**Kick-off: six-axis handling robot arm**

Integrators order our machines from the catalogue to build loading cells for small machine shops. They now want a six-axis handling robot arm that moves trays of small parts between machines. It should arrive with its gripper and air valves fitted. We plan 400 a year.

What it must do:
- Carry 5 kg at the tool flange, gripper included, at 895 mm reach from the turning axis to the wrist's centre.
- Pick up trays of up to 3 kg by their 190 mm opening, which has an inward rim.
- Reach 270, 280, 300, 450, 450 and 720°/s on its axes, counted from the floor.
- Bear 12, 12 and 7 N·m on the last three axes.
- Repeat a position within ±0.05 mm.
- Turn through at least 300° on its foot.
- Weigh no more than 35 kg with its gripper, so that two people can place it.
- Drop nothing when power fails, and keep its position count with the power off, even during maintenance.
- Stop when the tool is knocked.
- Bring air and at least twelve signal wires close to the tool. Motor wiring must not snag on machine doors.

What it meets:
- A pedestal top of 232 × 212 mm with four M10 threads on a 160 mm square.
- Tools to ISO 9409-1-31.5-4-M5.
- Our present control cabinet: 200 V, 1 kW.
- Shop air at 6 bar, 0 to 40 °C, dust and some oil mist.

Works cost should stay under $10,000 without the cabinet. We are a machining and assembly shop. Tooling for the whole arm may cost $60,000 at most, and four fitters will build it.

## Design

**What a tray at full reach asks**

The shoulder has the worst steady load: the arm level, with the weight at the flange, 887 mm out. The payload alone asks 5 × 9.81 × 0.887 = 43.5 N·m. With the arm's own weight, and gripper and valves counted on top of the 5 kg, I estimate 127 N·m at the shoulder and 48 N·m at the elbow. The turning axis lifts nothing. It accelerates about 10 kg·m² at full reach (estimate), so 280 N·m gives 28 rad/s² and 270°/s in 0.17 s.

**Links and the place of the motors**

The shoulder stands 88 mm ahead of the turning axis. The lower arm is 400 mm long, and the elbow lies √(405² + 40²) = 407 mm from the wrist. Together that is 895 mm.

A shoulder motor in line with its reducer would start at the joint's flange, 77 mm from the middle plane, and end 77 + 126 = 203 mm out, where machine doors are. I lay motors 2 and 3 across the lower arm and drive by toothed belts. The covers then end at 110 mm.

**Turning round an open middle**

The harness should rise through the turning axis, so the motor cannot sit there. It hangs 51 mm off centre and drives a hollow 50:1 strain wave reducer through 29:73 spur gears. A belt would need a sliding motor and a dry room inside the closed base; the gears share the reducer's grease.

The price is backlash. Each gear is cut with 0.08 mm, so the mesh has 0.16 mm, which is 0.16 / 36.5 / 50 × 895 = 0.08 mm at the wrist.

The hard stop acts at 170.5°. A soft S355 dog with rubber pads meets a rib on the base. A full-speed overrun should bend the dog before the castings suffer; it is then replaced.

**Shoulder and elbow in a fork**

The motors may run at 6,000 rpm, which caps the ratios. At the shoulder, a 19:24 belt and a 100:1 set, which acts as 101:1 here, give 127.6 and 5,950 rpm. A 400 W motor delivers 1.27 × 127.6 × 0.8 = 130 N·m; a 200 W motor would give 65. The elbow's 200 W motor gives 0.64 × 113.6 × 0.8 = 58 N·m. The amplifiers are set to cap peaks at the reducers' 204 and 107 N·m.

Reducers with built-in crossed rollers would let one cheek carry each joint. Stock component sets cost less, so I use those and carry each joint in a fork on two ball bearings. At the shoulder they are 91.5 mm apart: the turning peak loads each with 280 / 0.0915 = 3.1 kN. The harness uses the side without a reducer, through a 55 mm sleeve.

**A short wrist**

A twist motor inside the wrist would have to lie ahead of the bend reducer. The flange would move from 80 to 119 mm from the bend axis (30 for the reducer's room, 57 for the motor, 32 for twist reducer and flange), and the payload's moment from 3.9 to 5.8 N·m. Both wrist motors therefore lie in the forearm. Belts run forward under the cheek covers, and a bevel pair turns the corner for the twist. The controller is set to correct the twist whenever the wrist bends.

The 50 W motors have ratios of 80, 80 and 49.5. They hold 0.16 × 80 = 12.8 N·m on roll and bend, and 7.9 on twist. Lifting 12 N·m takes 12 / (80 × 0.8) = 0.19 N·m, or 117% of rated torque.

The forearm is split from a cast extension. Its closed front wall would otherwise block the screws that fix it to the roll reducer.

**Castings for 400 arms**

The lower arm would need a 40 kg aluminium block (538 × 155 × 178 mm) for a piece of about 2.5 kg. Dies for eleven cast shapes would pass the tooling limit. All eleven are sand cast in A356; the load-bearing links are treated to T6 before milling. The lower arm's rim walls are about 4.5 mm. Round housings are turned from 6061-T6, and flat plates are laser cut.

Aluminium grows more than steel, so the 110 mm bearing bore is 0.04 mm tight, to keep its grip when warm.

**Wiring, air and memory**

One harness passes through the middle of the first four joints and is clamped in every link that it passes, so it twists there and does not drag. Twenty user wires and two air tubes come out on top of the forearm. Eight wires serve the valves and twelve the tool; a second eight-pole line would leave the tool four short. Twelve cores of 0.7 mm in a 0.5 mm sheath make a lead of 4.03 × 0.7 + 1 = 3.8 mm. Beside a 4 mm lead it needs 3.9 mm between centres, and the harness gives it 2 × 5.6 × sin 20.5° = 3.92.

Six valves at the base would need twelve tubes through the joints. On the elbow they need one supply. They return by springs, and the gripper is piped to grip in that position; a valve that needs current to grip would let the tray go. Their bus node also reads the tool's collision sensor.

A 3.6 V cell keeps the encoders counting. Its board has two sockets, each with its own diodes, so a new cell is plugged in before the old one comes out. With a single socket, a change with the cabinet off would lose the count.

**Holding the tray**

The bought parallel gripper spreads two fingers inside the tray. Their grip faces span 168 to 204 mm, and 3 mm lips go under the rim. Sensor, gripper, plates and fingers weigh about 1.4 kg, so a 3 kg tray makes 4.4 kg.

**Building and service**

Head, elbow, roll drive and wrist are built up on benches, so the four fitters can work in parallel. The shoulder and elbow drive housings are chilled and slid through bearings already in place. Then come motors, belts, forearm, wrist, harness and covers. Belts are tensioned by sliding motors or brakes and changed under screwed covers; for the roll belt, the harness must first be drawn out of its loop. Without its belt a joint has no brake. Before a shoulder or elbow belt comes off, the arm is therefore leaned forward and hung from a shop crane by a sling round the extension, 0.12 m ahead of the elbow. The sling takes at most 48 / 0.12 = 400 N; one for 1 t comes with the arm. Before work on the last three axes' belts, the tool is taken off. Sealed bearings, and a lip seal on the twist drive, keep grease off the belts.

**Check against the brief**

- Payload and reach: 895 mm is met. Holding the load there is met: 127 / 127.6 = 1.0 N·m of the shoulder motor's 1.27. Steady lifting is to be tested: 130 N·m stands against an estimated 127, and the drag of the large lip seals comes on top. That posture exceeds the reducer's rated 87 N·m, so the cycle's average must stay under 140.
- Tray: the opening is met; the lips close to 174 mm and pass its 190 mm. Holding is missed: at full turning acceleration a 3 kg tray pulls 3 × 28 × 0.895 = 75 N. Across the jaws only friction holds it: two jaws of 70 N give 2 × 70 × 0.2 = 28 N, with 0.2 as a guess. Wider fingers must brace the opening that way too, and the gripper must be sized for a stop from full speed; 0.6 kg is left for both.
- Speeds: met for short moves of single axes, at 5,660 to 6,000 motor rpm. Bend and twist together can ask 1.6 × (3,714 + 75) = 6,062 rpm of the twist motor, so the controller holds that pair about 1% slower.
- Wrist moments: met for holding; repeated lifting is to be tested. On roll and bend a lift takes 0.19 N·m and lowering 12 × 0.8 / 80 = 0.12. In turn they heat the motor like √((0.19² + 0.12²) / 2) = 0.16 N·m, which is just its rated torque; twist stays a little lower.
- Repeatability: to be tested. Turning backlash takes most of the ±0.05 mm unless positions are approached from one side.
- Turn: met, 340°. The stop's overrun is to be tested.
- Mass: 31.4 kg by estimate; to be weighed.
- Power failure: met for holding the arm. Brakes hold 191 N·m at the shoulder against 127, 87 at the elbow against 48, and 15, 24 and 15 at the wrist against 12, 12 and 7. If the shoulder is descending at full speed, only 191 − 127 = 64 N·m are left to stop it; with about 8 kg·m² (estimate) it may sink by up to 8 × 4.89² / 2 / 64 = 1.5 rad. The controller must therefore slow loaded descents; to what speed has to be worked out before release. The tray is missed: the valve grips without current, but the grip lasts only while the air stays on. The gripper needs springs to hold the tray without air; their force has to be worked out.
- Position memory: met when the cabinet is unplugged, and when the cell is changed, with the cabinet on or off. How long a cell lasts must still be reckoned from the encoders' drain. Missed when a motor's own encoder lead is unplugged; that axis must then be zeroed again. The motors need battery-free encoders; whether the amplifiers read them has to be checked.
- Knock: the sensor is fitted; stopping is to be tested. It limits wrist bend to ±127° instead of ±135°.
- Air and signals: met. Twenty wires reach the top of the forearm. The valves' bus node takes the eight-pole socket, and the twelve-pole one stays free for the tool, with 0.5 A a wire. The outer tool hoses do not allow full roll and twist; the controller needs limits for both, taken from the hoses' slack. Gripper and regulator suit the shop's 6 bar.
- Motor wiring: met, all inside.
- Pedestal and flange: met. The foot is 194 mm square on the 232 × 212 mm top. The sockets reach 136 mm behind the axis, 20 mm past the top's edge.
- Cabinet: 200 V met. The motors total 1,150 W, so 1 kW is to be tested on the real cycle. Full turning acceleration alone asks a peak of 280 × 4.71 / 0.8 = 1,650 W from its motor: either the cabinet is shown to bear such peaks, or the acceleration must be cut.
- Temperature, dust and mist: to be tested. The shoulder and elbow seals run on plain aluminium, which may wear; their tracks need hard anodising or steel sleeves.
- Cost and tooling: not costed. Quotes for patterns, castings, reducers and motors are needed to check the $10,000 and the $60,000. Sand castings, stock reducers on two axes, and shafts, sleeves and motor plates shared by shoulder and elbow serve both.
- Fitters: hours to be timed.

The first castings are X-rayed, because several have heavy places beside thin walls.

The stronger gripper with springs, its wider fingers, the battery-free encoders and the harder seal tracks are not yet in the model that follows. Next:

1. Choose the gripper and design its fingers. Release waits: a tray could fall on someone.
2. Settle the encoders; release waits for them too.
3. Test a wrist motor and its reducer with repeated lifts before the forearm's pattern is ordered.

design.py (build123d, millimetres) builds the pieces and their assembly, and ends with product, the parts list, where each made piece names the folder of its shop programs. Its other words: bodies: what moves as one, the first standing still; joins: how the copies of a body hold; joints: a tree, each at 0 in the pose drawn; stops: copies that meet at the end of a range; couples: gears, screws, belts and cables; cables: drawn only; order: each copy with the way it comes from, and how far; show: about six seconds of the product at work; stands: false if it is held, hung or bolted down; mounted: what a wall, door or bench holds; yearly: how many are made in a year; spec: the ratings, loads, sizes and flows of such a product; turn: leaves its place by turning; drives: what moves each axis; tools: tool points with their payload. Part 1 of 5:

FILE: design.py
"""Six-axis handling robot, 5 kg payload, 895 mm reach, with its valve island and gripper."""
import math
from collections import defaultdict, namedtuple
from functools import cache

from build123d import *


# Each link has its own frame: x forward, y to the left, z up. A side is a plane from which a piece is machined;
# levels count along its normal. An outline is a run of circles (u, v, radius), anticlockwise, hollow where negative.
TOP, FRONT, RIGHT = Plane.XY, Plane.YZ, Plane.XZ
BOTTOM = Plane((0, 0, 0), (1, 0, 0), (0, 0, -1))
REAR = Plane((0, 0, 0), (0, -1, 0), (-1, 0, 0))
LEFT = Plane((0, 0, 0), (-1, 0, 0), (0, 1, 0))

Flat = namedtuple("Flat", "name level")
Pocket = namedtuple("Pocket", "name outlines top floor cutter root", defaults=(0,))
Seat = namedtuple("Seat", "name d top floor cored at fit lead", defaults=(0, (0, 0), False, True))
Spigot = namedtuple("Spigot", "name d top floor outer at lead", defaults=((0, 0), True))
Gland = namedtuple("Gland", "name d width top floor")
Holes = namedtuple("Holes", "name at d top depth kind through", defaults=("drill", False))
Turned = namedtuple("Turned", "start outside inside edge grooves necks", defaults=((), 0.5, (), ()))  # steps (diameter, up to[, end diameter]); grooves in the bore, necks outside
Motor = namedtuple("Motor", "square flange stator brake encoder shaft reach pilot circle screw")
Pulley = namedtuple("Pulley", "teeth pitch bore hub bands set_screws", defaults=((),))
Bevel = namedtuple("Bevel", "teeth mate shaft")
Wave = namedtuple("Wave", "size outer cup width length boss ring_holes ring_screw cup_holes cup_screw pins pin", defaults=((), 0))
Bracket = namedtuple("Bracket", "screw notch clamp")


def polar(r, angle, about=(0, 0)):
    return about[0] + r * math.cos(math.radians(angle)), about[1] + r * math.sin(math.radians(angle))


def bolt_circle(d, count, first=0, about=(0, 0)):
    return [polar(d / 2, first + 360 * k / count, about) for k in range(count)]


def grid(us, vs):
    return [(u, v) for u in us for v in vs]


def mirrored(points):
    """Points or an outline as the opposite side sees them."""
    return [(-p[0], *p[1:]) for p in reversed(points)]


def rounded(corners):
    """The outline of a polygon with corners (u, v, radius)."""
    circles = []
    for before, (u, v, r), after in zip(corners[-1:] + corners, corners, corners[1:] + corners[:1]):
        a, b = math.atan2(v - before[1], u - before[0]), math.atan2(after[1] - v, after[0] - u)
        turn = (b - a + math.pi) % math.tau - math.pi
        r = math.copysign(r, turn)
        circles.append((*polar(r / math.cos(turn / 2), math.degrees(a + turn / 2) + 90, (u, v)), r))
    return circles


def oblong(u0, u1, v0, v1, r):
    return rounded([(u0, v0, r), (u1, v0, r), (u1, v1, r), (u0, v1, r)])


def slot(a, b, width):
    return [(*a, width / 2), (*b, width / 2)]


def slots(points, d, along):
    return [slot((u - along[0], v - along[1]), (u + along[0], v + along[1]), d) for u, v in points]


def motor_holes(motor, about=(0, 0)):
    return bolt_circle(motor.circle, 4, 45, about)


def pitch_radius(pulley):
    return pulley.teeth * pulley.pitch / math.tau


def belt_span(length, a, b):
    """The centre distance at which a belt is taut."""
    free = length - a.pitch * (a.teeth + b.teeth) / 2
    return (free + math.sqrt(free ** 2 - 8 * (pitch_radius(a) - pitch_radius(b)) ** 2)) / 4


def leg(span, across):
    return round(math.sqrt(span ** 2 - across ** 2), 2)


def warm_fit(d):
    """The aluminium bore for a large steel ring, which still grips it 40 K warmer. Cold, it takes half of a C3 bearing's play."""
    return round(d * (1 - 40 * 10e-6), 2)


# ---- Axes
SHOULDER_X, SHOULDER_Z, ARM_LENGTH, ROLL_Z, WRIST_X, FLANGE_X = 88, 330, 400, 40, 405, 80
POSE = {"turn": 90, "shoulder": -44, "elbow": -43.7, "roll": 0, "bend": -90, "twist": 0}
RANGE = {"turn": (-170, 170), "shoulder": (-65, 150), "elbow": (-70, 190), "roll": (-190, 190), "bend": (-135, 135), "twist": (-360, 360)}
SHOULDER, ELBOW, ROLL, WRIST = (SHOULDER_X, SHOULDER_Z), (0, ARM_LENGTH), (0, ROLL_Z), (WRIST_X, 0)

# ---- Shop sizes
STOCK, DRAFT, LEAD_IN, PRINT = 2.5, math.tan(math.radians(1.2)), 0.5, 25
PLAY, SLIP, GRIP = 0.04, 0.03, 0.01  # on the diameter: pilots and hubs have play, bearing rings a light press
CLEAR = {3: 3.4, 4: 4.5, 5: 5.5, 6: 6.6, 8: 9}
PITCH = {3: 0.5, 4: 0.7, 5: 0.8, 6: 1, 8: 1.25, 10: 1.5, 12: 1}  # 12 is the sockets' fine thread
CAP_HEAD = {3: (5.5, 3, 2.5), 4: (7, 4, 3), 5: (8.5, 5, 4), 6: (10, 6, 5), 8: (13, 8, 6), 10: (16, 10, 8)}  # across, high, key
BUTTON_HEAD = {3: (5.7, 1.65, 2), 4: (7.6, 2.2, 2.5), 5: (9.5, 2.75, 3)}
KEYWAY = {8: (2, 5), 10: (3, 6.4), 11: (4, 7.3), 14: (5, 9.3)}  # DIN 6885 by shaft: width, depth from the axis
SHEET, GASKET, CLIP_REACH, CLIP_BAND = 2, 1, 16, 1.5
TRUNK, BRANCH = 22, 15  # the harness up to the shoulder's motors and beyond them
BARB, BARB_RAMP, BARB_LENGTH, BARB_ROOM = 0.3, 2, 2.5, 0.2  # the barb round an acetal bush, which snaps into its tube's groove
ZERO_PIN, NOTCH = 4, 3.2  # at its zero, an axis takes a pin through two holes or a key across two notches

# ---- Motors, belts and gears
MOTOR_400 = Motor(60, 6, 68, 38, 20, 14, 30, 50, 70, 5)
MOTOR_200 = Motor(60, 6, 52, 38, 20, 11, 30, 50, 70, 5)
MOTOR_50_BRAKED = Motor(40, 5, 39, 40, 18, 8, 25, 30, 46, 4)
MOTOR_50 = MOTOR_50_BRAKED._replace(brake=0)
MOTOR_COLLAR, PLUG_DEPTH, PLUG_HEIGHT = 5, 5, 7
PLUG = {"Power": (14, 8), "Encoder": (10, 9), "Brake": (8, 6)}  # length and width: neither motor plug enters the other's socket
GROOVE = {5: (1.6, 2.15, 0.57, 1.7, 0.5), 3: (0.9, 1.25, 0.38, 1.2, 0.25)}  # HTD 5M and 3M: groove radius and depth, pitch line over the tips, belt's back, tip radius
MAIN_BAND, WRIST_BAND, BRAKE_BAND, ROLL_BAND = (89.5, 101.5), (43.5, 50.5), (31, 38), (40, 47)
SHOULDER_MOTOR_PULLEY = Pulley(19, 5, 14, (76, (22, 88), (34, 89.5)), [MAIN_BAND])
SHOULDER_PULLEY = Pulley(24, 5, 10, (80, (15, 84), (22, 88), (42, 89.5)), [MAIN_BAND])
ELBOW_MOTOR_PULLEY = Pulley(16, 5, 11, (76, (20, 88), (30, 89.5)), [MAIN_BAND])
ELBOW_PULLEY = Pulley(18, 5, 10, (80, (15, 84), (22, 88), (33, 89.5)), [MAIN_BAND])
ROLL_MOTOR_PULLEY = Pulley(30, 3, 8, (37.5, (MOTOR_50.pilot, 40)), [ROLL_BAND], [0])  # it passes the motor plate's hole; the belt's other flange is on the roll pulley
ROLL_PULLEY = Pulley(48, 3, 26, (47, (49, 48), (36, 54)), [ROLL_BAND], [0, 90])
WRIST_MOTOR_PULLEY = Pulley(20, 3, 8, (38, (22, 43.5)), [BRAKE_BAND, WRIST_BAND], [0])
BRAKE_PULLEY = Pulley(20, 3, 8, (28.5, (22, 31)), [BRAKE_BAND])
BEND_PULLEY = Pulley(20, 3, 10, (41.7, (19.5, 42.5), (23, 43.5)), [WRIST_BAND])
TWIST_PULLEY = Pulley(32, 3, 10, (41, (19.5, 42.5), (34, 43.5)), [WRIST_BAND])
BELT = {"shoulder": 305, "elbow": 560, "roll": 219, "bend": 285, "twist": 300, "brake": 150}
REDUCTION = {"turn": 50, "shoulder": 100, "elbow": 100, "roll": 50, "bend": 80, "twist": 50}
GEAR_MODULE, GEAR_TEETH, PINION_TEETH, GEAR_BAND, BACKLASH = 1, 73, 29, (161, 173), 0.08
BEVEL_MODULE, BEVEL_FACE, BEVEL_TIP, BEVEL_ROOT, BEVEL_BACKLASH = 2, 6, 1.6, 2.1, 0.14
DISC = 1.5  # the pulleys' end discs, which are also their outer flanges

# ---- Base
FOOT, FOOT_H, BOLT_SQUARE, BOX_X, BOX_Y, BOX_Z = 97, 12, 80, 106, 66, 183
NECK_R, NECK_Z, COLLAR_Z, DECK = 83, 198, 204, (181, 193)
TURN_PLATE_Z, FLOOR_COVER_Z = (142, 156), 5.5
V_SEAT, V_ROOM, V_HEIGHT = 147, 20, 8  # V-ring 150 L: a seat of 145 to 155, a face 20 wider than the seat, 8 high as fitted
# The hard stop of axis 1: a rib on the base, and a steel dog in the head. Its pads take a slow bump, half a degree past the range.
# An overrun at full load, reach and speed (113 J) bends the dog's soft tongue by about 40 degrees, which limits the blow to 22 kN; rib, pocket and screws bear that, and the dog is renewed.
STOP_ANGLE, RIB_X, RIB_Z, PAD_T = RANGE["turn"][1] + 0.5, (78, 103), (184.5, 193.5), 2
DOG_X, DOG_Y, DOG_Z, DOG_TONGUE, DOG_ROOT = (85.5, 99.5), 22, (186.5, 201.5, 210.5), 5, 2
TURN_MOTOR_AT = (GEAR_MODULE * (GEAR_TEETH + PINION_TEETH) / 2, 0)
FOOT_HOLES = Holes("floor bolts", grid((-BOLT_SQUARE, BOLT_SQUARE), (-BOLT_SQUARE, BOLT_SQUARE)), 12, 0, FOOT_H, through=True)
BOLT_SEATS = Holes("bolt seats", FOOT_HOLES.at, 22, FOOT_H, 1.5, "flat")
EARTH_HOLE = Holes("earth screw", [(87, -61)], 5, 0, FOOT_H, "tap", True)
EARTH_SEAT = Holes("bare seat of the earth lug", [(u, -v) for u, v in EARTH_HOLE.at], 16, FOOT_H, 1.5, "flat")
DECK_HOLES = Holes("reducer screws", bolt_circle(100, 16, 11.25), CLEAR[5], DECK[1], DECK[1] - DECK[0], through=True)
TURN_PLATE_HOLES = Holes("motor plate", [polar(80, a) for a in (40, 95, 150, 210, 265, 320)], 5, -TURN_PLATE_Z[1], 12.5, "tap")
FLOOR_COVER_HOLES = Holes("floor cover", bolt_circle(180, 8, 22.5), 4, -FLOOR_COVER_Z, 8.5, "tap")
BOX_PAD_X, BOX_PAD_Y, BOX_PAD_Z = -96, (30, 41, 52), RIB_Z[0]
BOX_THREADS = [(BOX_PAD_X, side * y) for side in (-1, 1) for y in BOX_PAD_Y]
PANEL_HOLES = Holes("connector plate", grid((-58, 58), (18, 95, 173)), 4, BOX_X, 8, "tap")
BASE_INLET, BASE_VENT = Holes("grease inlet", [(0, 166)], 8, 85, 16, "tap", True), Holes("grease vent", [(7, 187)], 6, 81, 13, "tap")
BASE_WAYS = [Holes("way from the gear room to its vent", [(67, -7)], 4, 2 - DECK[0], 9),
             Holes("ways from the gear room to the reducer", [polar(38.7, a) for a in (157.5, 202.5)], 3, -DECK[0], DECK[1] - DECK[0], through=True)]
TURN_ZERO = [(-90, 0)]  # for a stepped pin, whose hole in the rib ends well above the root
BASE_CUTS = [
    (BOTTOM, [Flat("mounting face", 0),
              Pocket("relief between the feet", [oblong(-120, 112, -50, 50, 11), oblong(-50, 50, -112, 112, 11)], 0, -2.5, 20),
              Seat("floor cover recess", 190, 0, -FLOOR_COVER_Z, 160), Seat("mouth", 173, -FLOOR_COVER_Z, -26, 160),
              Seat("motor plate seat", 171, -132, -TURN_PLATE_Z[1], 136), Seat("screw face", 120, -DECK[0] + STOCK, -DECK[0], 56),
              TURN_PLATE_HOLES, *BASE_WAYS, FLOOR_COVER_HOLES, FOOT_HOLES, EARTH_HOLE,
              Holes("locating pins", grid((64,), (-88, 88)), 6, 0, FOOT_H, "ream", True), Holes("reference pin", [(-60, -87)], 12, 0, FOOT_H, "ream", True)]),
    (TOP, [Flat("collar", COLLAR_Z), Spigot("V-ring seat", V_SEAT, COLLAR_Z, NECK_Z, 2 * NECK_R + 2),
           Seat("room for the screw heads", 143, COLLAR_Z, 196, 56), Seat("reducer pilot", 110, 196, DECK[1], 56, fit=True),
           Seat("input bearing seat", warm_fit(72), DECK[1], 184, 56, fit=True), Seat("bearing shoulder", 67, 184, DECK[0] - 1, 56), DECK_HOLES,
           Holes("zero pin", TURN_ZERO, ZERO_PIN, RIB_Z[1], 3, "ream"), Holes("bracket threads", BOX_THREADS, 4, BOX_PAD_Z, 7, "tap"), BOLT_SEATS, EARTH_SEAT]),
    (REAR, [Flat("connector face", BOX_X), PANEL_HOLES]),
    (FRONT, [Seat("inlet seat", 14, 92, BASE_INLET.top, 0, BASE_INLET.at[0]), Seat("vent seat", 11, 86, BASE_VENT.top, 0, BASE_VENT.at[0]), BASE_INLET, BASE_VENT,
             Holes("reference pad", grid((-63, -43), (6.5,)), 4, FOOT + 2, 6, "tap")])]

# ---- Turning head
RING_R, RING_Z, CONE_Z, NECK_Y, BARREL_R, BARREL_Y, HEAD_SEAT = 86, (200, 229), 278, 56, 59.5, 61, 233
SLOPE_ANGLE = 33
SLOPE = Plane(Pos(-77, 0, 257) * Rot(0, -SLOPE_ANGLE, 0))
HEAD_NECK = [(222, -77, 80, 23, 52), (236, -77, 81, 23, 46), (250, -77, 84, 23, 34), (264, -77, 91, 23, 22), (278, -77, 106, 23, 14),
             (292, -77, 118, 23, 12), (306, -77, 122, 23, 12), (320, -77, 122, 23, 12)]  # z, back, front, and their corner radii
TURN_SHAFT_END, END_PLAY = 240, 0.2  # the upper bearing of the turn reducer's shaft floats under its shoulder in the head
SEAL_Y, JOURNAL_Y = 54, 53  # where the lip seals and the main bearings of shoulder and elbow end
# The circular spline is screwed to the web in the barrel and the flexspline to the drive housing; the wave generator goes in last, through the web
WEB_Y, SPLINE_PILOT, BOSS_T = (11, 21), 3, 4
SHOULDER_WAVE = Wave(25, 85, 63, 10, 34, 40, bolt_circle(75, 16, 11.25), 4, bolt_circle(30, 8), 6, bolt_circle(34, 2, 22.5), 4)  # CSG-25-100-2A
ELBOW_WAVE = Wave(20, 70, 50, 7.5, 29, 32, bolt_circle(62, 16, 11.25), 3, bolt_circle(24, 8), 5, bolt_circle(27, 2, 22.5), 3)  # CSG-20-100-2A
HUB_CORE, SHOULDER_WEB_CORE, ELBOW_WEB_CORE = 39, 57, 44  # the bores of the head's hub and of both webs as cast
SHOULDER_ZERO, ELBOW_ZERO = (38.5, -38.5), (-36, -48)  # from the joint's axis
HEAD_HOLES = Holes("reducer screws", bolt_circle(132, 12, 15), 5, -HEAD_SEAT, 11.5, "tap")
STOP_LUG_R, STOP_LUG_Y, STOP_LUG_Z = 103.5, 44, (210, 234)  # its slope clears the lower arm at the end of the shoulder's range
STOP_HOLES = Holes("stop screws", grid((DOG_X[0] + 6,), (-15, 15)), 6, -DOG_Z[2], 19, "tap", True)
HEAD_VENT, HEAD_EARTH = Holes("reducer's grease vent", [(24, -15)], 6, -14, 8, "tap"), Holes("earth screw", [(24, 15)], 5, -14, 8, "tap")  # under the hatch
HATCH_HOLES = Holes("hatch screws", [*grid((7,), (-26, 26)), *grid((42, 80), (-45, 45))], 4, 0, 7.5, "tap")
HATCH = rounded([(1, -50, 24), (86, -50, 5), (86, 50, 5), (1, 50, 24)])
HATCH_WINDOW = oblong(14, 74, -37, 37, 12)


def bearing_seats(at, seal, bearing, width):
    """A lip seal's bore, a main bearing's bore and its shoulder, in the side of a barrel."""
    cored = bearing - 14
    return [Seat("seal bore", seal, BARREL_Y, SEAL_Y, cored, at, True)] * (seal > bearing) + [
        Seat("bearing bore", warm_fit(bearing), SEAL_Y if seal > bearing else BARREL_Y, JOURNAL_Y - width, cored, at, True),
        Seat("bearing shoulder", bearing - 8, JOURNAL_Y - width, JOURNAL_Y - width - 4, cored, at)]


def shifted(points, at):
    return [(u + at[0], v + at[1]) for u, v in points]


def spline_seat(wave, at):
    return [Seat("circular spline pilot", wave.outer, WEB_Y[1] + SPLINE_PILOT, WEB_Y[1], wave.cup - 7, at, True),
            Holes("circular spline screws", shifted(wave.ring_holes, at), wave.ring_screw, WEB_Y[1], 7.5, "tap")]


def cap_seat(wave, at):
    return [Seat("cap face", wave.cup + 3, 2 - WEB_Y[0], -WEB_Y[0], wave.cup - 7, at), Seat("cap bore", wave.cup - 1, -WEB_Y[0], -WEB_Y[1] - 1, wave.cup - 7, at, True)]


def zero_notch(r, way, top, floor):
    """A notch along the rim of a round piece, 1 deep."""
    return Pocket("zero notch", [slot(polar(r + NOTCH / 2 - 1, way), polar(r + 4, way), NOTCH)], top, floor, 3)


HEAD_CUTS = [
    (BOTTOM, [Flat("skirt", -RING_Z[0]), Seat("V-ring face", V_SEAT + V_ROOM, -RING_Z[0], -NECK_Z - V_HEIGHT, 134), Seat("reducer pilot", 142, -NECK_Z - V_HEIGHT, -HEAD_SEAT, 38, fit=True),
              Seat("sliding bearing seat", 65 + SLIP, -HEAD_SEAT, -TURN_SHAFT_END - END_PLAY, 38, fit=True), Seat("relief", 59, -TURN_SHAFT_END - END_PLAY, -241, 38),
              Seat("seal bore", 52, -241, -249, 38, fit=True), Seat("cable way", 44, -249, -254, 38), HEAD_HOLES, Holes("zero pin", TURN_ZERO, 6, -RING_Z[0], 19, "ream", True),
              Pocket("stop dog seat", [oblong(DOG_X[0] - 0.2, DOG_X[1] + 0.2, -DOG_Y - 0.05, DOG_Y + 0.05, 6)], -RING_Z[0], -DOG_Z[2], 10), STOP_HOLES]),
    (RIGHT, [Seat("barrel face", 2 * BARREL_R + 2, BARREL_Y + STOCK, BARREL_Y, 76, SHOULDER), *bearing_seats(SHOULDER, 100, 90, 13),
             *cap_seat(SHOULDER_WAVE, SHOULDER), Holes("zero pin", shifted([SHOULDER_ZERO], SHOULDER), ZERO_PIN, BARREL_Y, 5, "ream")]),
    (LEFT, [Seat("barrel face", 2 * BARREL_R + 2, BARREL_Y + STOCK, BARREL_Y, 96, *mirrored([SHOULDER])), *bearing_seats(*mirrored([SHOULDER]), 110, 110, 16),
            *spline_seat(SHOULDER_WAVE, *mirrored([SHOULDER]))]),
    (SLOPE, [Pocket("hatch face", [oblong(-14, 90, -70, 70, 11)], STOCK + 1, 0, 20), HATCH_HOLES, Holes("bare seats", HEAD_VENT.at + HEAD_EARTH.at, 14, HEAD_VENT.top + 2, 2, "flat"),
             HEAD_VENT, HEAD_VENT._replace(name="grease way", d=4, depth=16, kind="drill", through=True), HEAD_EARTH])]

# ---- Lower arm and its covers
FORK_Y, CHEEK_Y, RIM_Y, COVER_Y, ARM_WALL, COVER_WALL, COVER_SEAT = 64, 71, 89, 110, 4.5, 3.6, 92.5
ARM_OUTLINE = [(0, 0, 64), (343, 135, -300), (69, 336, -30), (*ELBOW, 56), (-854, 140, -800)]
ARM_BOX = [(-70, 108, 0), (-41, 63.3, 4), (0, 62.3, 0), (28, 63, 4), (62, 108, 0), (62, 165, 0), (29, 198.8, 5), (0, 199.5, 0), (-43, 198.5, 6), (-70, 172, 0)]
ARM_SCREWS = [(0, 451.5, 90), (40, 360, -25), (35.5, 239, 0), (38, 129, 0), (55.5, 20, 20), (0, -59, -90), (-55.5, 21, 175), (-48.5, 128, 180), (-49, 240, 180), (-50, 357, 180)]  # x, z, way out
SHOULDER_LUGS = [[(40, 24, 3), (68, 34, 8), (50, 46, 18), (42, 70, 3)], [(-50, 2, 3), (-52, 54, 3), (-56, 28, 18), (-71, 15, 8)]]
LUG_Y, TOP_LUG = (69, 85), (0, 465)
ELBOW_LUGS = [[(38, 350, 3), (58, 363, 8), (56, 378, 16), (66, 390, 7), (50, 402, 3)], [(-8, 450, 3), (8, 450, 3), (*TOP_LUG, 9)]]
MOTOR_X, MOTOR_EAR, MAIN_PLATE = -6, 35.5, 6
SHOULDER_MOTOR_AT = (MOTOR_X, leg(belt_span(BELT["shoulder"], SHOULDER_MOTOR_PULLEY, SHOULDER_PULLEY), MOTOR_X))
ELBOW_MOTOR_AT = (MOTOR_X, ARM_LENGTH - leg(belt_span(BELT["elbow"], ELBOW_MOTOR_PULLEY, ELBOW_PULLEY), MOTOR_X))
LARGE_CIRCLE, SMALL_CIRCLE = bolt_circle(99, 12, 15), bolt_circle(84, 8, 22.5)
MAIN_PLATE_HOLES = Holes("motor plates", grid((-MOTOR_X - MOTOR_EAR, -MOTOR_X + MOTOR_EAR), [z + k for _, z in (SHOULDER_MOTOR_AT, ELBOW_MOTOR_AT) for k in (-9, 9)]), 4, CHEEK_Y, 7.5, "tap")


def housing_seat(at, flange, pilot, circle):
    return [Seat("housing face", flange, RIM_Y, CHEEK_Y, pilot - 6, at), Seat("housing pilot", pilot, CHEEK_Y, FORK_Y - 1, pilot - 6, at, True),
            Holes("housing screws", [(u + at[0], v + at[1]) for u, v in circle], 4, CHEEK_Y, CHEEK_Y - FORK_Y, "tap", True)]


def notches(screws, width, reach=12):
    return [slot((u, v), polar(reach, way, (u, v)), width) for u, v, way in screws]


ARM_SCREW_AT = [p[:2] for p in ARM_SCREWS]
HARNESS_HOLES = Holes("harness clamps", grid((-CLIP_REACH,), (215, 325)), 4, 83, 8, "tap")
HARNESS_Y, TRUNK_CLAMP_Z = 92, 50  # the trunk is clamped between the shoulder's sleeve and the first lead that leaves it
TRUNK_HOLE = Holes("trunk clamp", [(-CLIP_REACH, TRUNK_CLAMP_Z)], 4, HARNESS_Y - TRUNK / 2 - CLIP_BAND, 8, "tap")
CLAMP_HOLES = (TRUNK_HOLE, HARNESS_HOLES)
ARM_CUTS = [
    (RIGHT, [Flat("cover face", RIM_Y), *housing_seat((0, 0), 93, 75, SMALL_CIRCLE), *housing_seat(ELBOW, 93, 75, SMALL_CIRCLE),
             Holes("cover screws", ARM_SCREW_AT, 5, RIM_Y, 8, "tap"), *[Holes("clamp seats", holes.at, 14, holes.top + 3, 3, "flat") for holes in CLAMP_HOLES], *CLAMP_HOLES,
             Holes("zero pins", [SHOULDER_ZERO, *shifted([ELBOW_ZERO], ELBOW)], ZERO_PIN, CHEEK_Y, CHEEK_Y - FORK_Y, "ream", True),
             Holes("stop lugs", [(66, 389), (63, 376), (58, 363), TOP_LUG], 6, LUG_Y[1], LUG_Y[1] - LUG_Y[0], "tap", True)]),
    (LEFT, [Flat("cover face", RIM_Y), *housing_seat((0, 0), 108, 90, LARGE_CIRCLE), *housing_seat(ELBOW, 93, 75, SMALL_CIRCLE),
            Pocket("motor plate face", [mirrored(oblong(MOTOR_X - 35, MOTOR_X + 35, 63, 198, 7))]
                   + [mirrored(oblong(MOTOR_X - 42, MOTOR_X + 42, z - 20, z + 20, 7)) for _, z in (SHOULDER_MOTOR_AT, ELBOW_MOTOR_AT)], CHEEK_Y + STOCK, CHEEK_Y, 12),
            Pocket("motor window", [mirrored(oblong(MOTOR_X - 31, MOTOR_X + 31, 67, 194.3, 6.5))], CHEEK_Y, 58, 12),
            Holes("cover screws", mirrored(ARM_SCREW_AT), 5, RIM_Y, 8, "tap"), MAIN_PLATE_HOLES,
            Holes("stop lugs", mirrored([(61, 49), (68, 35), (-67, 29), (-72, 15)]), 6, LUG_Y[1], LUG_Y[1] - LUG_Y[0], "tap", True)])]


def cover_cuts(screws, rim, seat, top, thread, notch, shafts=()):
    """The machining of a cover that lies with its rim at z = rim."""
    at = [p[:2] for p in screws]
    room = [Seat("room for a pulley's screw", 14, COVER_WALL + 2 - top, 2.8 - top, 0, (u, -v)) for u, v in shafts]
    return [(BOTTOM, [Flat("rim", -rim), *room]),
            (TOP, [Pocket("screw seats", notches(screws, notch), top, seat, 8), Holes("screws", at, CLEAR[thread], seat, seat - rim, through=True)])]


COVER_EAVES, LEFT_ARM_OUTLINE, LEFT_ARM_SCREWS = 99, mirrored(ARM_OUTLINE), [(-u, v, 180 - way) for u, v, way in ARM_SCREWS]
RIGHT_COVER_CUTS = cover_cuts(ARM_SCREWS, RIM_Y, COVER_SEAT, COVER_Y, 5, 12)
LEFT_COVER_CUTS = cover_cuts(LEFT_ARM_SCREWS, RIM_Y, COVER_SEAT, COVER_Y, 5, 12, mirrored([(0, 0), SHOULDER_MOTOR_AT, ELBOW_MOTOR_AT, ELBOW]))

# ---- Elbow housing, its rear cover and the roll housing
ELBOW_X, ELBOW_Y, ELBOW_R, ELBOW_TOP, BOSS_Z = (-55, 52.5), 57, 54.5, 97, 100
ELBOW_BODY = [(-62, -57, 84), (-39, -57, ELBOW_TOP), (10, -57, ELBOW_TOP), (59, -37, ELBOW_TOP)]  # x, bottom, top
REAR_COVER = [(72, 52, -54.8, 76, 15), (88, 48.8, -49.5, 60, 18.5), (99, 40.5, -37.5, 40, 19.5), (103, 28, -23, 22, 16)]  # depth, half width, bottom, top, corner
REAR_COVER_ROOM = [(51, 49.3, -52.3, 84.8, 8), (70, 48.3, -51.1, 72.7, 12), (86, 45.3, -46.3, 56.7, 15.5), (96, 38, -35.2, 38, 17), (99.2, 27.5, -22.5, 21.5, 15)]
REAR_SCREWS = [(43, 73, 0), (-43, 73, 180), (44, -46, -45), (-44, -46, -135)]
REAR_SEAT, ROLL_SEAT, ROLL_NOSE, CHIN_X, ROLL_PLATE_X, SMALL_PLATE = 61, 64, 71.5, 60, 32, 5
ROLL_MOTOR_AT = (-15, ROLL_Z - leg(belt_span(BELT["roll"], ROLL_MOTOR_PULLEY, ROLL_PULLEY), 15))
# The motor plate stands on a fixed post above, and on two sliding ones under the motor's lower screws, on both sides of the belt
FIXED_POST, POST, CLAMP_POST, TAKE_UP = (-30, ROLL_Z), 16, 22, 1.2
ROLL_MOTOR_HOLES = motor_holes(MOTOR_50, ROLL_MOTOR_AT)
SLIDING_POSTS = ROLL_MOTOR_HOLES[2:]
POST_SEAT = ROLL_PLATE_X + SMALL_PLATE + POST
NOSE_SCREWS, CHIN_SCREWS = [polar(46.5, a, ROLL) for a in (5, 60, 120, 175)], grid((-41, 41), (-32,))
ROLL_OUTLINE = [(41, -32, 7), (*ROLL, 56), (-41, -32, 7)]
BOSS_HOLES = Holes("equipment threads", grid((-17, 38), (-43, 43)), 8, BOSS_Z, 12, "tap")
SPARE_HOLES = Holes("spare threads", grid((-15, 15), (69,)), 5, ELBOW_Y + 1, 9, "tap", True)
ELBOW_CUTS = [
    (FRONT, [Flat("roll housing face", ELBOW_X[1]), Seat("roll housing pilot", 74, ELBOW_X[1], ELBOW_X[1] - 2.5, 50, ROLL, True),
             Holes("roll housing screws", NOSE_SCREWS + CHIN_SCREWS, 5, ELBOW_X[1], 10, "tap")]),
    (REAR, [Flat("cover face", -ELBOW_X[0]), Holes("cover screws", [p[:2] for p in REAR_SCREWS], 4, -ELBOW_X[0], 7.5, "tap")]),
    (RIGHT, [Flat("barrel face", BARREL_Y), *bearing_seats((0, 0), 100, 90, 13), *cap_seat(ELBOW_WAVE, (0, 0)), SPARE_HOLES,
             Holes("zero pin", [ELBOW_ZERO], ZERO_PIN, ELBOW_Y, 6, "ream")]),
    (LEFT, [Flat("barrel face", BARREL_Y), *bearing_seats((0, 0), 100, 90, 13), *spline_seat(ELBOW_WAVE, (0, 0))]),
    (TOP, [Flat("bosses", BOSS_Z), Seat("seat for the optional lamp", 28, BOSS_Z, ELBOW_TOP - 1.5, 0, (-22, 12)), BOSS_HOLES])]
ROLL_RING_HOLES = Holes("reducer screws", bolt_circle(74, 12, 15, ROLL), 3, ROLL_SEAT, 9, "tap")
ROLL_HOUSING_CUTS = [
    (FRONT, [Flat("nose", ROLL_NOSE), Spigot("nose", 106, ROLL_NOSE, ROLL_SEAT, 200, ROLL), Spigot("collar", 111, ROLL_SEAT, CHIN_X, 200, ROLL, False),
             Seat("reducer pilot", 80, ROLL_NOSE, ROLL_SEAT, 0, ROLL, True), Seat("bearing seat", 42 - GRIP, ROLL_SEAT, ROLL_SEAT - 7, 0, ROLL, True),
             Seat("pulley way", 38, ROLL_SEAT - 7, ELBOW_X[1] - 3, 0, ROLL), ROLL_RING_HOLES, Holes("screw heads", NOSE_SCREWS, 9.5, ROLL_NOSE, ROLL_NOSE - CHIN_X, "flat"),
             Holes("screws", NOSE_SCREWS + CHIN_SCREWS, CLEAR[5], CHIN_X, CHIN_X - ELBOW_X[1], through=True),
             Pocket("tensioning slots", slots(SLIDING_POSTS, CLEAR[4], (0, TAKE_UP)), CHIN_X, ELBOW_X[1], 4),
             Pocket("zero notch", [slot((-53.6, ROLL_Z), (-58, ROLL_Z), NOTCH)], ROLL_NOSE, ROLL_NOSE - 6, 3)]),
    (REAR, [Flat("pilot", 1.5 - ELBOW_X[1]), Spigot("pilot", 74 - PLAY, 1.5 - ELBOW_X[1], -ELBOW_X[1], 200, ROLL),
            Holes("room for the motor shaft", mirrored([ROLL_MOTOR_AT]), 14, -ELBOW_X[1], 5.5, "flat"),
            Holes("post seats", mirrored([FIXED_POST, *SLIDING_POSTS]), 12, 1.5 - ELBOW_X[1], POST_SEAT + 1.5 - ELBOW_X[1], "flat"),
            Holes("fixed post", mirrored([FIXED_POST]), 4, -POST_SEAT, 7.5, "tap")])]

# ---- Extension, forearm and its covers
SKIRT_X, SKIRT_R, TUBE_R, EXTENSION_WEB, JOINT_X, FOREARM_H = (72.5, 91), 54.5, 52, (100, 107), (169, 176), 50
JOINT_SCREWS, JOINT_PIN = grid((-42, 42), (-42, 42)), (30, 44)
OUTPUT_HOLES = Holes("reducer screws", bolt_circle(48, 8, 22.5), CLEAR[4], EXTENSION_WEB[1], 7, through=True)
SUPPORT_HOLES = Holes("support screws", bolt_circle(28, 4, 45), 3, EXTENSION_WEB[1], 7, "tap", True)
ROLL_PLUG = Holes("grease inlet or vent", [(sum(EXTENSION_WEB) / 2, 0)], 6, TUBE_R, 8, "tap")
ROLL_WAYS = Holes("grease ways to the reducer", grid((0,), (-19, 19)), 3, -EXTENSION_WEB[0], 4)
EXTENSION_CUTS = [
    (REAR, [Flat("skirt", -SKIRT_X[0]), Seat("reducer pilot", 60, 2 - EXTENSION_WEB[0], -EXTENSION_WEB[0], fit=True), ROLL_WAYS, zero_notch(SKIRT_R, 0, -SKIRT_X[0], -SKIRT_X[0] - 6)]),
    (FRONT, [Flat("flange", JOINT_X[1]), Seat("forearm pilot", 94, JOINT_X[1], JOINT_X[1] - 4, 86, fit=True), Seat("screw face", 60, EXTENSION_WEB[1] + 2, EXTENSION_WEB[1]),
             Seat("support pilot", 20, EXTENSION_WEB[1], EXTENSION_WEB[0] - 1, fit=True), OUTPUT_HOLES, SUPPORT_HOLES,
             Holes("forearm screws", JOINT_SCREWS, CLEAR[6], JOINT_X[1], 10.5, through=True), Holes("dowel", [JOINT_PIN], 4, JOINT_X[1], 5, "ream")]),
    *[(side, [Pocket("screw seats", [oblong(JOINT_X[0] - 8, JOINT_X[0], y0, y1, 3.2) for y0, y1 in ((33.5, 58), (-58, -33.5))], FOREARM_H + 1, 36.6, 6),
              ROLL_PLUG, ROLL_PLUG._replace(name="grease way", d=2.5, depth=TUBE_R - 19, kind="drill")]) for side in (TOP, BOTTOM)]]
NOSE_R, WRIST_GAP, WRIST_WEB, PLATE_Y, FOREARM_Y, CHEEK_COVER_X, CHEEK_COVER_Y, CHEEK_SEAT = 37.5, 33.5, 39, 23, 50, 193, 59, 53
FOREARM_SIDE = rounded([(0, -FOREARM_H, 0), (260, -FOREARM_H, 900), (326, -48, 150), (WRIST_X, -37, 0)])[1:3]
FOREARM_SIDE = [*FOREARM_SIDE, (*WRIST, NOSE_R), *[(u, -v, r) for u, v, r in reversed(FOREARM_SIDE)]]
CHEEK_SCREWS = [(WRIST_X + 33, 0, 0)] + [(u, s * v, s * way) for s in (1, -1) for u, v, way in ((198, 38, 180), (252, 45, 90), (322, 43.3, 88), (398, 34, 83))]
THROAT = [(460, -60, 0), (460, 60, 0), (321, 60, 0), (322, 27, 6), (345, 4.5, 3), (345.2, 0, 0), (345, -4.5, 3), (322, -27, 6), (321, -60, 0)]
WRIST_MOTOR_Z, WRIST_PLATE_SCREWS = 20.5, [(221, 12), (221, 29), (324, 7.5)]
BEND_MOTOR_X = WRIST_X - leg(belt_span(BELT["bend"], WRIST_MOTOR_PULLEY, BEND_PULLEY), WRIST_MOTOR_Z)
TWIST_MOTOR_X = WRIST_X - leg(belt_span(BELT["twist"], WRIST_MOTOR_PULLEY, TWIST_PULLEY), WRIST_MOTOR_Z)
BRAKE_SPAN = belt_span(BELT["brake"], WRIST_MOTOR_PULLEY, BRAKE_PULLEY)
WRIST_CIRCLE = [polar(29.75, s * a) for s in (1, -1) for a in (35, 75, 127)]
USER_PAD, CHEEK_BORE = 52, 54
LOOM_HOLE = Holes("loom clamp", [(269, -28)], 4, USER_PAD, 8, "tap", True)
USER_HOLES, AIR_HOLES = Holes("user sockets", grid((222,), (-22, -2)), 12, USER_PAD, 8, "tap", True), Holes("air outlets", grid((240, 253), (-22,)), 8, USER_PAD, 8, "tap", True)
# The left cheek is the right one turned half round the forearm's axis.
CHEEK = Plane((0, 0, 0), (1, 0, 0), (0, 1, 0))


NOSE_BOSSES = sorted(((u - WRIST_X, v) for u, v, _ in CHEEK_SCREWS if u > WRIST_X - NOSE_R), key=lambda p: math.atan2(p[1], p[0]))


def scalloped(r, corner, about):
    """The pocket for a wrist housing's flange: round, with three bites for the cover screws' bosses."""
    circles = []
    for u, v in NOSE_BOSSES:
        way = math.degrees(math.atan2(v, u))
        circles += [(*polar(r - corner + 0.02, way - 14, about), corner), (u + about[0], v + about[1], -corner), (*polar(r - corner + 0.02, way + 14, about), corner), (*about, r)]
    return circles


CHEEK_CUTS = [Flat("cover face", FOREARM_Y), Pocket("housing face", [scalloped(33, 4.2, WRIST)], FOREARM_Y, WRIST_WEB, 8),
              Seat("housing pilot", CHEEK_BORE, WRIST_WEB, WRIST_GAP - 1, 46, WRIST, True),
              Pocket("motor plate ledges", [oblong(211, 236, -42.5, 3, 3.5), oblong(310, 331.5, -14.2, 3, 5)], PLATE_Y + STOCK, PLATE_Y, 6),
              Holes("cover screws", [p[:2] for p in CHEEK_SCREWS], 4, FOREARM_Y, 8.5, "tap"),
              Holes("housing screws", [(WRIST_X + u, v) for u, v in WRIST_CIRCLE], 3, WRIST_WEB, WRIST_WEB - WRIST_GAP, "tap", True),
              Holes("motor plate screws", [(u, -v) for u, v in WRIST_PLATE_SCREWS], 4, PLATE_Y, 8, "tap", True)]
FOREARM_CUTS = [
    (RIGHT, CHEEK_CUTS), (CHEEK, CHEEK_CUTS), (TOP, [Pocket("user pad", [oblong(205, 284, -42, 18, 11)], USER_PAD + STOCK, USER_PAD, 20), USER_HOLES, AIR_HOLES, LOOM_HOLE,
                                                     Pocket("zero notch", [slot((WRIST_X, -38), (WRIST_X, -32), NOTCH)], NOSE_R + 1, NOSE_R - 1, 3)]),
    (REAR, [Flat("spigot", 3 - JOINT_X[1]), Spigot("spigot", 94 - PLAY, 3 - JOINT_X[1], -JOINT_X[1], 150), Holes("extension screws", JOINT_SCREWS, 6, -JOINT_X[1], 14.5, "tap"),
            Holes("dowel", mirrored([JOINT_PIN]), 4, -JOINT_X[1], 6, "ream")])]

# ---- Wrist
WRIST_R, WRIST_Y, WRIST_FACE, NOSE_FLANGE, NOSE_END, WRIST_JOURNAL, BEND_WEB, OUTPUT_X = 36, 32, 42, 48, 76, (19, 26), (8, 14), 68
NOSE_HOLES = Holes("nose screws", grid((-26, 26), (-27, 27)), 4, WRIST_FACE, 7.5, "tap")
BEND_CUP_HOLES = Holes("flexspline screws", bolt_circle(17, 6, 30), CLEAR[4], -BEND_WEB[0], 6, through=True)
WRIST_PARTING = sum(BEND_WEB) / 2

# One inlet opens into the gear room; the other goes down the web and across to the reducer, whose grease leaves through the web. The vent leads out of the gear room
INLET_X, VENT_X, INLET_Z, VENT_Z, GREASE_WAY = -4, 28, 24.5, 21.5, 4
WRIST_INLETS, WRIST_VENT = grid((INLET_X,), (-WRIST_PARTING, WRIST_PARTING)), [(VENT_X, 0)]
WRIST_PLUGS = Holes("grease plugs", WRIST_INLETS + WRIST_VENT, 5, 39, 7, "tap")
WRIST_SEATS = [Flat("side", WRIST_Y), Seat("seal bore", 66, WRIST_Y, 26.5, 44, fit=True)]
WRIST_CUTS = [
    (RIGHT, [*WRIST_SEATS, Seat("bearing bore", warm_fit(58), 26.5, WRIST_JOURNAL[0], 44, fit=True), Seat("gear room", 53, WRIST_JOURNAL[0], -BEND_WEB[0]), BEND_CUP_HOLES,
             Holes("grease ways from the reducer", grid((0,), (-21, 0)), 5, -BEND_WEB[0], 10, through=True)]),
    (LEFT, [*WRIST_SEATS, Seat("bearing bore", warm_fit(65), 26.5, WRIST_JOURNAL[0], 44, fit=True, lead=False), Seat("reducer room", 60, WRIST_JOURNAL[0], BEND_WEB[1] + 1),
            Seat("flexspline seat", 23, BEND_WEB[1] + 1, BEND_WEB[1], fit=True),
            Holes("grease way to the reducer", mirrored([(INLET_X, INLET_Z)]), GREASE_WAY, BEND_WEB[1] + 1, BEND_WEB[1] + 1 - WRIST_PARTING)]),
    (FRONT, [Flat("nose face", WRIST_FACE), Seat("nose pilot", 35, WRIST_FACE, 13.5, fit=True), NOSE_HOLES,
             Holes("way from the gears to the vent", [(0, VENT_Z)], GREASE_WAY, WRIST_FACE, 32)]),
    (TOP, [Flat("plug boss", WRIST_PLUGS.top), WRIST_PLUGS,
           Holes("inlets", WRIST_INLETS, GREASE_WAY, WRIST_PLUGS.top, WRIST_PLUGS.top - INLET_Z + 1), Holes("vent", WRIST_VENT, GREASE_WAY, WRIST_PLUGS.top, WRIST_PLUGS.top - VENT_Z + 1),
           Pocket("zero notch", [slot((0, -34), (0, -27), NOTCH)], WRIST_R + 1, WRIST_R - 0.8, 3)])]

# ---- Turned pieces of the joints. Their z is the link's own coordinate along the joint's axis.
FLANGE_Y, INPUT_BEARINGS, CAM_HUB, MAIN_KEYS, WRIST_KEY = 77, (12, 72), (20, 35), ((22, 34), (86, 98)), (43, 49)
MAIN_SHIM, WRIST_SHIM, CAP_Y = 0.5, 0.3, 6
TUBE_FLANGE_Z, SUPPORT_X, WRIST_FLANGE_Y, COLLAR_Y, TWIST_CASE_X, CAM_FLAT = 147, 111.5, 42, 31, 67.5, 2.5
BEND_RING_Y, FLANGE_FLOOR, OUTPUT_PILOT = 33, 71.5, 34
BEND_CAM, TWIST_CAM, BEND_BEARINGS, TWIST_BEARINGS, PINION_BEARINGS, CLIP = (22, 29.5), (39.2, 55.5), (30.5, 36.7), (19, 27.2), (24, 32.2), 1.2
TURN_PLATE = Turned(TURN_PLATE_Z[0], [(171 - 2 * PLAY, TURN_PLATE_Z[1])], [(40, TUBE_FLANGE_Z), (60.4, TURN_PLATE_Z[1])], 0.3)
TUBE_Z, TUBE_BORE, TUBE_BUSH_DEPTH, SUPPORT_END, SUPPORT_D, SUPPORT_BUSH_END = (143, 252), 34, 6, 33, 19.5, 38


def barb_groove(d, tip, way):
    """The room in a tube for a bush's barb, which runs from its tip up (way 1) or down (way -1)."""
    return d, *sorted((tip - way * BARB_ROOM, tip + way * (BARB_LENGTH + BARB_ROOM)))


CABLE_TUBE = Turned(TUBE_Z[0], [(40 - PLAY, TUBE_FLANGE_Z), (56, TUBE_FLANGE_Z + 1.2), (60, TURN_PLATE_Z[1]), (40, TUBE_Z[1])], [(TUBE_BORE, TUBE_Z[1])],
                    grooves=[barb_groove(TUBE_BORE + 2 * BARB + 0.2, end - way * TUBE_BUSH_DEPTH, way) for end, way in zip(TUBE_Z, (-1, 1))])
TUBE_BUSH = Turned(-TUBE_BUSH_DEPTH, [(TUBE_BORE, BARB_RAMP - TUBE_BUSH_DEPTH, TUBE_BORE + 2 * BARB), (TUBE_BORE + 2 * BARB, 0), (39, 4)],
                   [(30, -1), (30, 1, 31), (31, 3, 34), (34, 4, 37)], 0.3, necks=[(TUBE_BORE + 0.08, BARB_LENGTH - TUBE_BUSH_DEPTH, 0)])
TURN_GEAR = Turned(GEAR_BAND[0], [(GEAR_MODULE * (GEAR_TEETH + 2), GEAR_BAND[1]), (61, 176)], [(42, GEAR_BAND[1]), (55, 176)], 0.3)
TURN_PINION = Turned(TURN_PLATE_Z[0] + MOTOR_COLLAR, [(25, GEAR_BAND[0] - 1), (GEAR_MODULE * (PINION_TEETH + 2), GEAR_BAND[1])], [(14, GEAR_BAND[1])], 0.3)
INPUT_GROOVE = [(27.2, INPUT_BEARINGS[1] + 7.9, INPUT_BEARINGS[1] + 8 + CLIP)]


def cup_face(wave):
    return WEB_Y[1] + wave.length


def drive_housing(wave, start, journal, track, flange):
    bore = [(wave.cup + 7, cup_face(wave) - 1.5), (wave.boss, cup_face(wave)), (16, INPUT_BEARINGS[1] - 1), (22, INPUT_BEARINGS[1]), (26 - GRIP, 83)]
    return Turned(start, [(journal + GRIP, JOURNAL_Y), (track - PLAY, CHEEK_Y), (flange, FLANGE_Y), (34, 83)], bore, grooves=INPUT_GROOVE)


SHOULDER_HOUSING, ELBOW_DRIVE_HOUSING = drive_housing(SHOULDER_WAVE, 37, 80, 90, 107), drive_housing(ELBOW_WAVE, 39, 65, 75, 92)
SHOULDER_CAP, ELBOW_CAP = (Turned(CAP_Y, [(wave.cup + 1.5, WEB_Y[0]), (wave.cup - 1 + tight, 19)], edge=0.3)
                           for wave, tight in ((SHOULDER_WAVE, 0.08), (ELBOW_WAVE, 0.07)))  # H7/u6, fitted chilled; it closes the bearing seat by 0.02
CABLE_SLEEVE = Turned(ELBOW_DRIVE_HOUSING.start, [(65 + GRIP, JOURNAL_Y + MAIN_SHIM), *ELBOW_DRIVE_HOUSING.outside[1:3]], [(55, 56), (55, FLANGE_Y, 67)])
INPUT_SHAFT = Turned(INPUT_BEARINGS[0] + 0.5, [(10 - GRIP, CAM_HUB[1]), (13, INPUT_BEARINGS[1]), (10 + GRIP, 79.5), (10 - SLIP, MAIN_BAND[1] - 0.5)], edge=0.3)
CABLE_SUPPORT = Turned(SUPPORT_END, [(SUPPORT_D, EXTENSION_WEB[0] - 1), (20 - PLAY, EXTENSION_WEB[1]), (36, SUPPORT_X)], [(17, SUPPORT_X)], 0.4,
                       necks=[barb_groove(SUPPORT_D - 2 * BARB - 0.1, SUPPORT_BUSH_END, -1)])
SUPPORT_BUSH = Turned(SUPPORT_END - 4, [(24, SUPPORT_END - 1), (22.6, SUPPORT_BUSH_END)],
                      [(22.4, 30, 19.4), (19.4, 31.5, 17.2), (17.2, 32.5, 16.4), (16.4, SUPPORT_END),
                       (SUPPORT_D - 2 * BARB, SUPPORT_BUSH_END - BARB_RAMP), (SUPPORT_D - 2 * BARB, SUPPORT_BUSH_END, SUPPORT_D + 0.1)],
                      0.3, [(SUPPORT_D - 0.08, SUPPORT_END, SUPPORT_BUSH_END - BARB_LENGTH)])
BEND_WAVE = Wave(17, 56, 43, 5, 16, 23, bolt_circle(49, 6, 30), 3, BEND_CUP_HOLES.at, 4)  # short cup; the ring is also the wrist's trunnion and the seal's hard track
BEND_HOUSING = Turned(BEND_BEARINGS[0], [(BEND_WAVE.cup + 0.2 - PLAY, BEND_RING_Y), (CHEEK_BORE - PLAY, WRIST_WEB), (65, WRIST_FLANGE_Y)], [(26 - GRIP, WRIST_FLANGE_Y)], 0.3,
                      [(27.2, BEND_BEARINGS[1] - CLIP - 0.05, BEND_BEARINGS[1] + 0.05)])
TWIST_HOUSING = Turned(WRIST_JOURNAL[0], [(45 + GRIP, COLLAR_Y + WRIST_SHIM), *BEND_HOUSING.outside[1:]], [(30 - GRIP, WRIST_FLANGE_Y)], 0.3,
                       [(31.4, TWIST_BEARINGS[1] - CLIP - 0.05, TWIST_BEARINGS[1] + 0.05)])
TWIST_COLLAR = Turned(WRIST_JOURNAL[1], [(49, WRIST_JOURNAL[1] + 1), (56, COLLAR_Y)], [(45 + PLAY, COLLAR_Y - 1.4), (46.6, COLLAR_Y)], 0.3)
SEAL_SLEEVE = Turned(TWIST_BEARINGS[1] + 7, [(20, 41)], [(17, 41)], 0.3)
PULLEY_END = (10 - SLIP, WRIST_BAND[1] - 0.5)
BEND_SHAFT = Turned(BEND_CAM[0] + 0.5, [(6 - SLIP, BEND_CAM[1]), (19, BEND_BEARINGS[0]), (17 + GRIP, BEND_PULLEY.hub[0] - 0.2), PULLEY_END], edge=0.3)
BEVEL_WHEEL = Bevel(21, 13, Turned(17, [(20, TWIST_BEARINGS[0] - WRIST_SHIM), (17 + GRIP, 40.8), PULLEY_END], edge=0.3))
BEVEL_PINION = Bevel(13, 21, Turned(22.5, [(20, PINION_BEARINGS[0] - WRIST_SHIM), (17 + GRIP, TWIST_CAM[0] - 0.2), (6 - SLIP, TWIST_CAM[1] - 0.5)], edge=0.3))
WRIST_NOSE = Turned(23.5, [(35 - PLAY, WRIST_FACE), (88, NOSE_FLANGE), (61, 53), (61, 59, 65), (65, NOSE_END)], [(30 - GRIP, NOSE_FLANGE), (56, NOSE_END)],
                    grooves=[(31.4, PINION_BEARINGS[1] - CLIP - 0.05, PINION_BEARINGS[1] + 0.05)])
NOSE_SQUARE = oblong(-WRIST_Y, WRIST_Y, -33, 33, 5.5)
TOOL_FLANGE = Turned(OUTPUT_X, [(40 - PLAY, FLANGE_X)])  # ISO 9409-1-31.5-4-M5
OUTPUT_PINS = bolt_circle(27, 2)
GEAR_CIRCLE, TUBE_CIRCLE, TWIST_CASE_CIRCLE, FLANGE_CIRCLE, TOOL_CIRCLE, TOOL_PIN = (
    bolt_circle(48.5, 6), bolt_circle(49, 4, 45), bolt_circle(48, 6, 30), bolt_circle(13.6, 6), bolt_circle(31.5, 4, 45), polar(15.75, 90))


def flipped(points):
    """Points as the underside sees them."""
    return [(u, -v) for u, v in points]


def keyseat(ends):
    return Pocket("keyseat", [slot((0, ends[0] + 1.5), (0, ends[1] - 1.5), 3)], 5, 3.2, 2.5)


def cam_flat(z0, z1):
    return Pocket("flat", [oblong(-6, 6, z0, z1, 2.2)], 3, CAM_FLAT, 4)


def end_thread(d, level, depth):
    return Holes("end screw", [(0, 0)], d, level, depth, "tap")


def grease_ports(wave):
    return Holes("grease inlet and vent", bolt_circle(wave.cup + 2, 2), 6, FLANGE_Y, 8, "tap")


def flange_holes(circle):
    screws = Holes("flange screws", circle, CLEAR[4], FLANGE_Y, FLANGE_Y - CHEEK_Y, through=True)
    return [screws, screws._replace(name="jacking threads", at=bolt_circle(2 * math.hypot(*circle[0]), 2, 90), d=4, kind="tap")]


def drive_housing_cuts(circle, wave, r, d):
    return [(TOP, [*flange_holes(circle), Holes("lightness", [polar(r, s * a) for s in (1, -1) for a in (36, 72, 108, 144)], d, FLANGE_Y, FLANGE_Y - cup_face(wave) - 4, "flat"),
                   grease_ports(wave), grease_ports(wave)._replace(name="grease ways", d=4, depth=FLANGE_Y - cup_face(wave) + 1.5, kind="drill", through=True)]),
            (BOTTOM, [Holes("flexspline screws", wave.cup_holes, wave.cup_screw, -cup_face(wave), 13.5, "tap"), Holes("dowels", flipped(wave.pins), wave.pin, -cup_face(wave), 6.5, "ream")])]


def cap_cuts(wave):
    return [(TOP, [Seat("sliding bearing seat", 26 + SLIP, 19, INPUT_BEARINGS[0] - 1, fit=True), Seat("room for the end screw", 14, INPUT_BEARINGS[0] - 1, CAP_Y + 1.8)]),
            (BOTTOM, [Holes("puller threads", bolt_circle(wave.cup - 13, 2), 4, -CAP_Y, 8, "tap")])]


SHOULDER_CAP_CUTS, ELBOW_CAP_CUTS = cap_cuts(SHOULDER_WAVE), cap_cuts(ELBOW_WAVE)
BASE_EARTH = Holes("earth screw", [(-45, 40)], 5, -TURN_PLATE_Z[0], 8, "tap")
TURN_PLATE_CUTS = [
    (BOTTOM, [Seat("motor pilot", MOTOR_400.pilot, -TURN_PLATE_Z[0], -TURN_PLATE_Z[0] - 3, 0, TURN_MOTOR_AT, True),
              Holes("plate screws", TURN_PLATE_HOLES.at, CLEAR[5], -TURN_PLATE_Z[0], 14, through=True),
              Holes("motor screws", motor_holes(MOTOR_400, TURN_MOTOR_AT), 5, -TURN_PLATE_Z[0], 8, "tap"), BASE_EARTH,
              Holes("tube screws", TUBE_CIRCLE, CLEAR[3], -TURN_PLATE_Z[0], TUBE_FLANGE_Z - TURN_PLATE_Z[0], through=True)]),
    (TOP, [Seat("seal bore", 35, TURN_PLATE_Z[1], TURN_PLATE_Z[1] - 8, 0, TURN_MOTOR_AT, True), Seat("pinion way", 28, TURN_PLATE_Z[1] - 8, TURN_PLATE_Z[0] + 2.5, 0, TURN_MOTOR_AT),
           Gland("O-ring groove", 146, 2.5, TURN_PLATE_Z[1], TURN_PLATE_Z[1] - 1.6)])]
CABLE_TUBE_CUTS = [(BOTTOM, [Holes("screws", TUBE_CIRCLE, 3, -TUBE_FLANGE_Z, 6.8, "tap")])]
TURN_GEAR_CUTS = [(BOTTOM, [Holes("screws", GEAR_CIRCLE, CLEAR[3], -GEAR_BAND[0], 12, through=True)])]
SHOULDER_HOUSING_CUTS, ELBOW_DRIVE_CUTS = drive_housing_cuts(LARGE_CIRCLE, SHOULDER_WAVE, 31, 16), drive_housing_cuts(SMALL_CIRCLE, ELBOW_WAVE, 26, 13)
CABLE_SLEEVE_CUTS = [(TOP, flange_holes(SMALL_CIRCLE))]
INPUT_SHAFT_ENDS = [(TOP, [end_thread(4, MAIN_BAND[1] - 0.5, 10)]), (BOTTOM, [end_thread(4, -INPUT_SHAFT.start, 10)])]
INPUT_SHAFT_CUTS = [(FRONT, [keyseat(ends) for ends in MAIN_KEYS])]
CABLE_SUPPORT_CUTS = [(TOP, [Holes("screws", SUPPORT_HOLES.at, CLEAR[3], SUPPORT_X, SUPPORT_X - EXTENSION_WEB[1], through=True)])]
WRIST_FLANGE_CUTS = [Pocket("bites for the cover bosses", notches([(u, v, math.degrees(math.atan2(v, u))) for u, v in NOSE_BOSSES], 13.5),
                            WRIST_FLANGE_Y, WRIST_WEB - 0.5, 8), Holes("flange screws", WRIST_CIRCLE, CLEAR[3], WRIST_FLANGE_Y, 3, through=True)]
BEND_HOUSING_CUTS = [(TOP, [*WRIST_FLANGE_CUTS, Holes("screw heads", BEND_WAVE.ring_holes, 6, WRIST_FLANGE_Y, 2, "flat"),
                            Holes("circular spline screws", BEND_WAVE.ring_holes, CLEAR[3], WRIST_FLANGE_Y - 2, 7, through=True)])]
TWIST_HOUSING_CUTS = [(TOP, [*WRIST_FLANGE_CUTS, Holes("jacking threads", [polar(29.75, a) for a in (55, 180, -55)], 3, WRIST_FLANGE_Y, 3, "tap", True)])]
BEVEL_WHEEL_ENDS = [(TOP, [end_thread(4, PULLEY_END[1], 9.5)])]
BEND_SHAFT_ENDS = [*BEVEL_WHEEL_ENDS, (BOTTOM, [end_thread(3, -BEND_SHAFT.start, 6)])]
BEVEL_PINION_ENDS = [(TOP, [end_thread(3, TWIST_CAM[1] - 0.5, 6)])]
BEND_SHAFT_CUTS = [(FRONT, [keyseat(WRIST_KEY), cam_flat(BEND_CAM[0] - 2, BEND_CAM[1] - 1)])]
BEVEL_WHEEL_CUTS = [(FRONT, [keyseat(WRIST_KEY)]), (BOTTOM, [Seat("run-out for the teeth", 30, -8, -11.8)])]
BEVEL_PINION_CUTS = [(FRONT, [cam_flat(TWIST_CAM[0] + 1, TWIST_CAM[1] + 2)])]
NOSE_PLUG = Holes("grease inlet or vent", [(0, (WRIST_FACE + NOSE_FLANGE) / 2)], 4, WRIST_Y, 5, "tap")
WRIST_NOSE_CUTS = [(BOTTOM, [Holes("flange screws", NOSE_HOLES.at, CLEAR[4], -WRIST_FACE, 6, through=True), Holes("reducer screws", TWIST_CASE_CIRCLE, 3, -WRIST_FACE, 6, "tap", True)]),
                   (TOP, [zero_notch(32.5, -90, NOSE_END, NOSE_END - 4)]),
                   *[(side, [NOSE_PLUG, NOSE_PLUG._replace(name="grease way", d=2.5, depth=17.5, kind="drill", through=True)]) for side in (FRONT, REAR)]]
TOOL_FLANGE_CUTS = [(TOP, [Seat("centring bore", 20, FLANGE_X, FLANGE_FLOOR, fit=True), Holes("screws", FLANGE_CIRCLE, CLEAR[3], FLANGE_FLOOR, FLANGE_FLOOR - OUTPUT_X, through=True),
                           Holes("tool screws", TOOL_CIRCLE, 5, FLANGE_X, 7.5, "tap"), Holes("tool dowel", [TOOL_PIN], 5, FLANGE_X, 6, "ream"), zero_notch(20, -90, FLANGE_X, FLANGE_X - 3)]),
                    (BOTTOM, [Seat("output pilot", OUTPUT_PILOT, -OUTPUT_X, -OUTPUT_X - 1, fit=True), Holes("output dowels", OUTPUT_PINS, 4, -OUTPUT_X - 1, 5.5, "ream")])]

# ---- Plates: an outline, windows, and holes that are cut or tapped
Plate = namedtuple("Plate", "thickness outline windows tapped", defaults=((),))
PANEL, BATTERY_Z, PANEL_EARTH = 5, 122, (0, 94)
PANEL_FACE = BOX_X + GASKET + PANEL
POWER_SOCKETS, SOCKET_SCREW, USER_SOCKETS, AIR_INLETS = grid((-32, 32), (58,)), 35, grid((0,), (42, 74)), grid((-42, 42), (156,))
BATTERY_SCREWS, BOARD_AT, BOARD, BOARD_HOLES, CELL_AT = grid((-45, 45), (BATTERY_Z - 12, BATTERY_Z + 12)), (-15, BATTERY_Z), (46, 25, 1.6), [(-18.5, -8), (18.5, 8)], (25, BATTERY_Z)
CELL_R, CELL_Z = 7.25, 13.5
BOARD_POSTS, CELL_SCREWS = [(BOARD_AT[0] + u, BOARD_AT[1] - v) for u, v in BOARD_HOLES], grid((CELL_AT[0] - 9, CELL_AT[0] + 9), (BATTERY_Z,))
PLATE_MOTOR_X, BRAKE_CIRCLE = (BEND_MOTOR_X + TWIST_MOTOR_X) / 2, grid((0,), (-15, 15))


def rounds(points, d):
    return [[(*at, d / 2)] for at in points]


FLOOR_COVER = Plate(SHEET, [(0, 0, 94.5)], rounds(FLOOR_COVER_HOLES.at, CLEAR[4]))
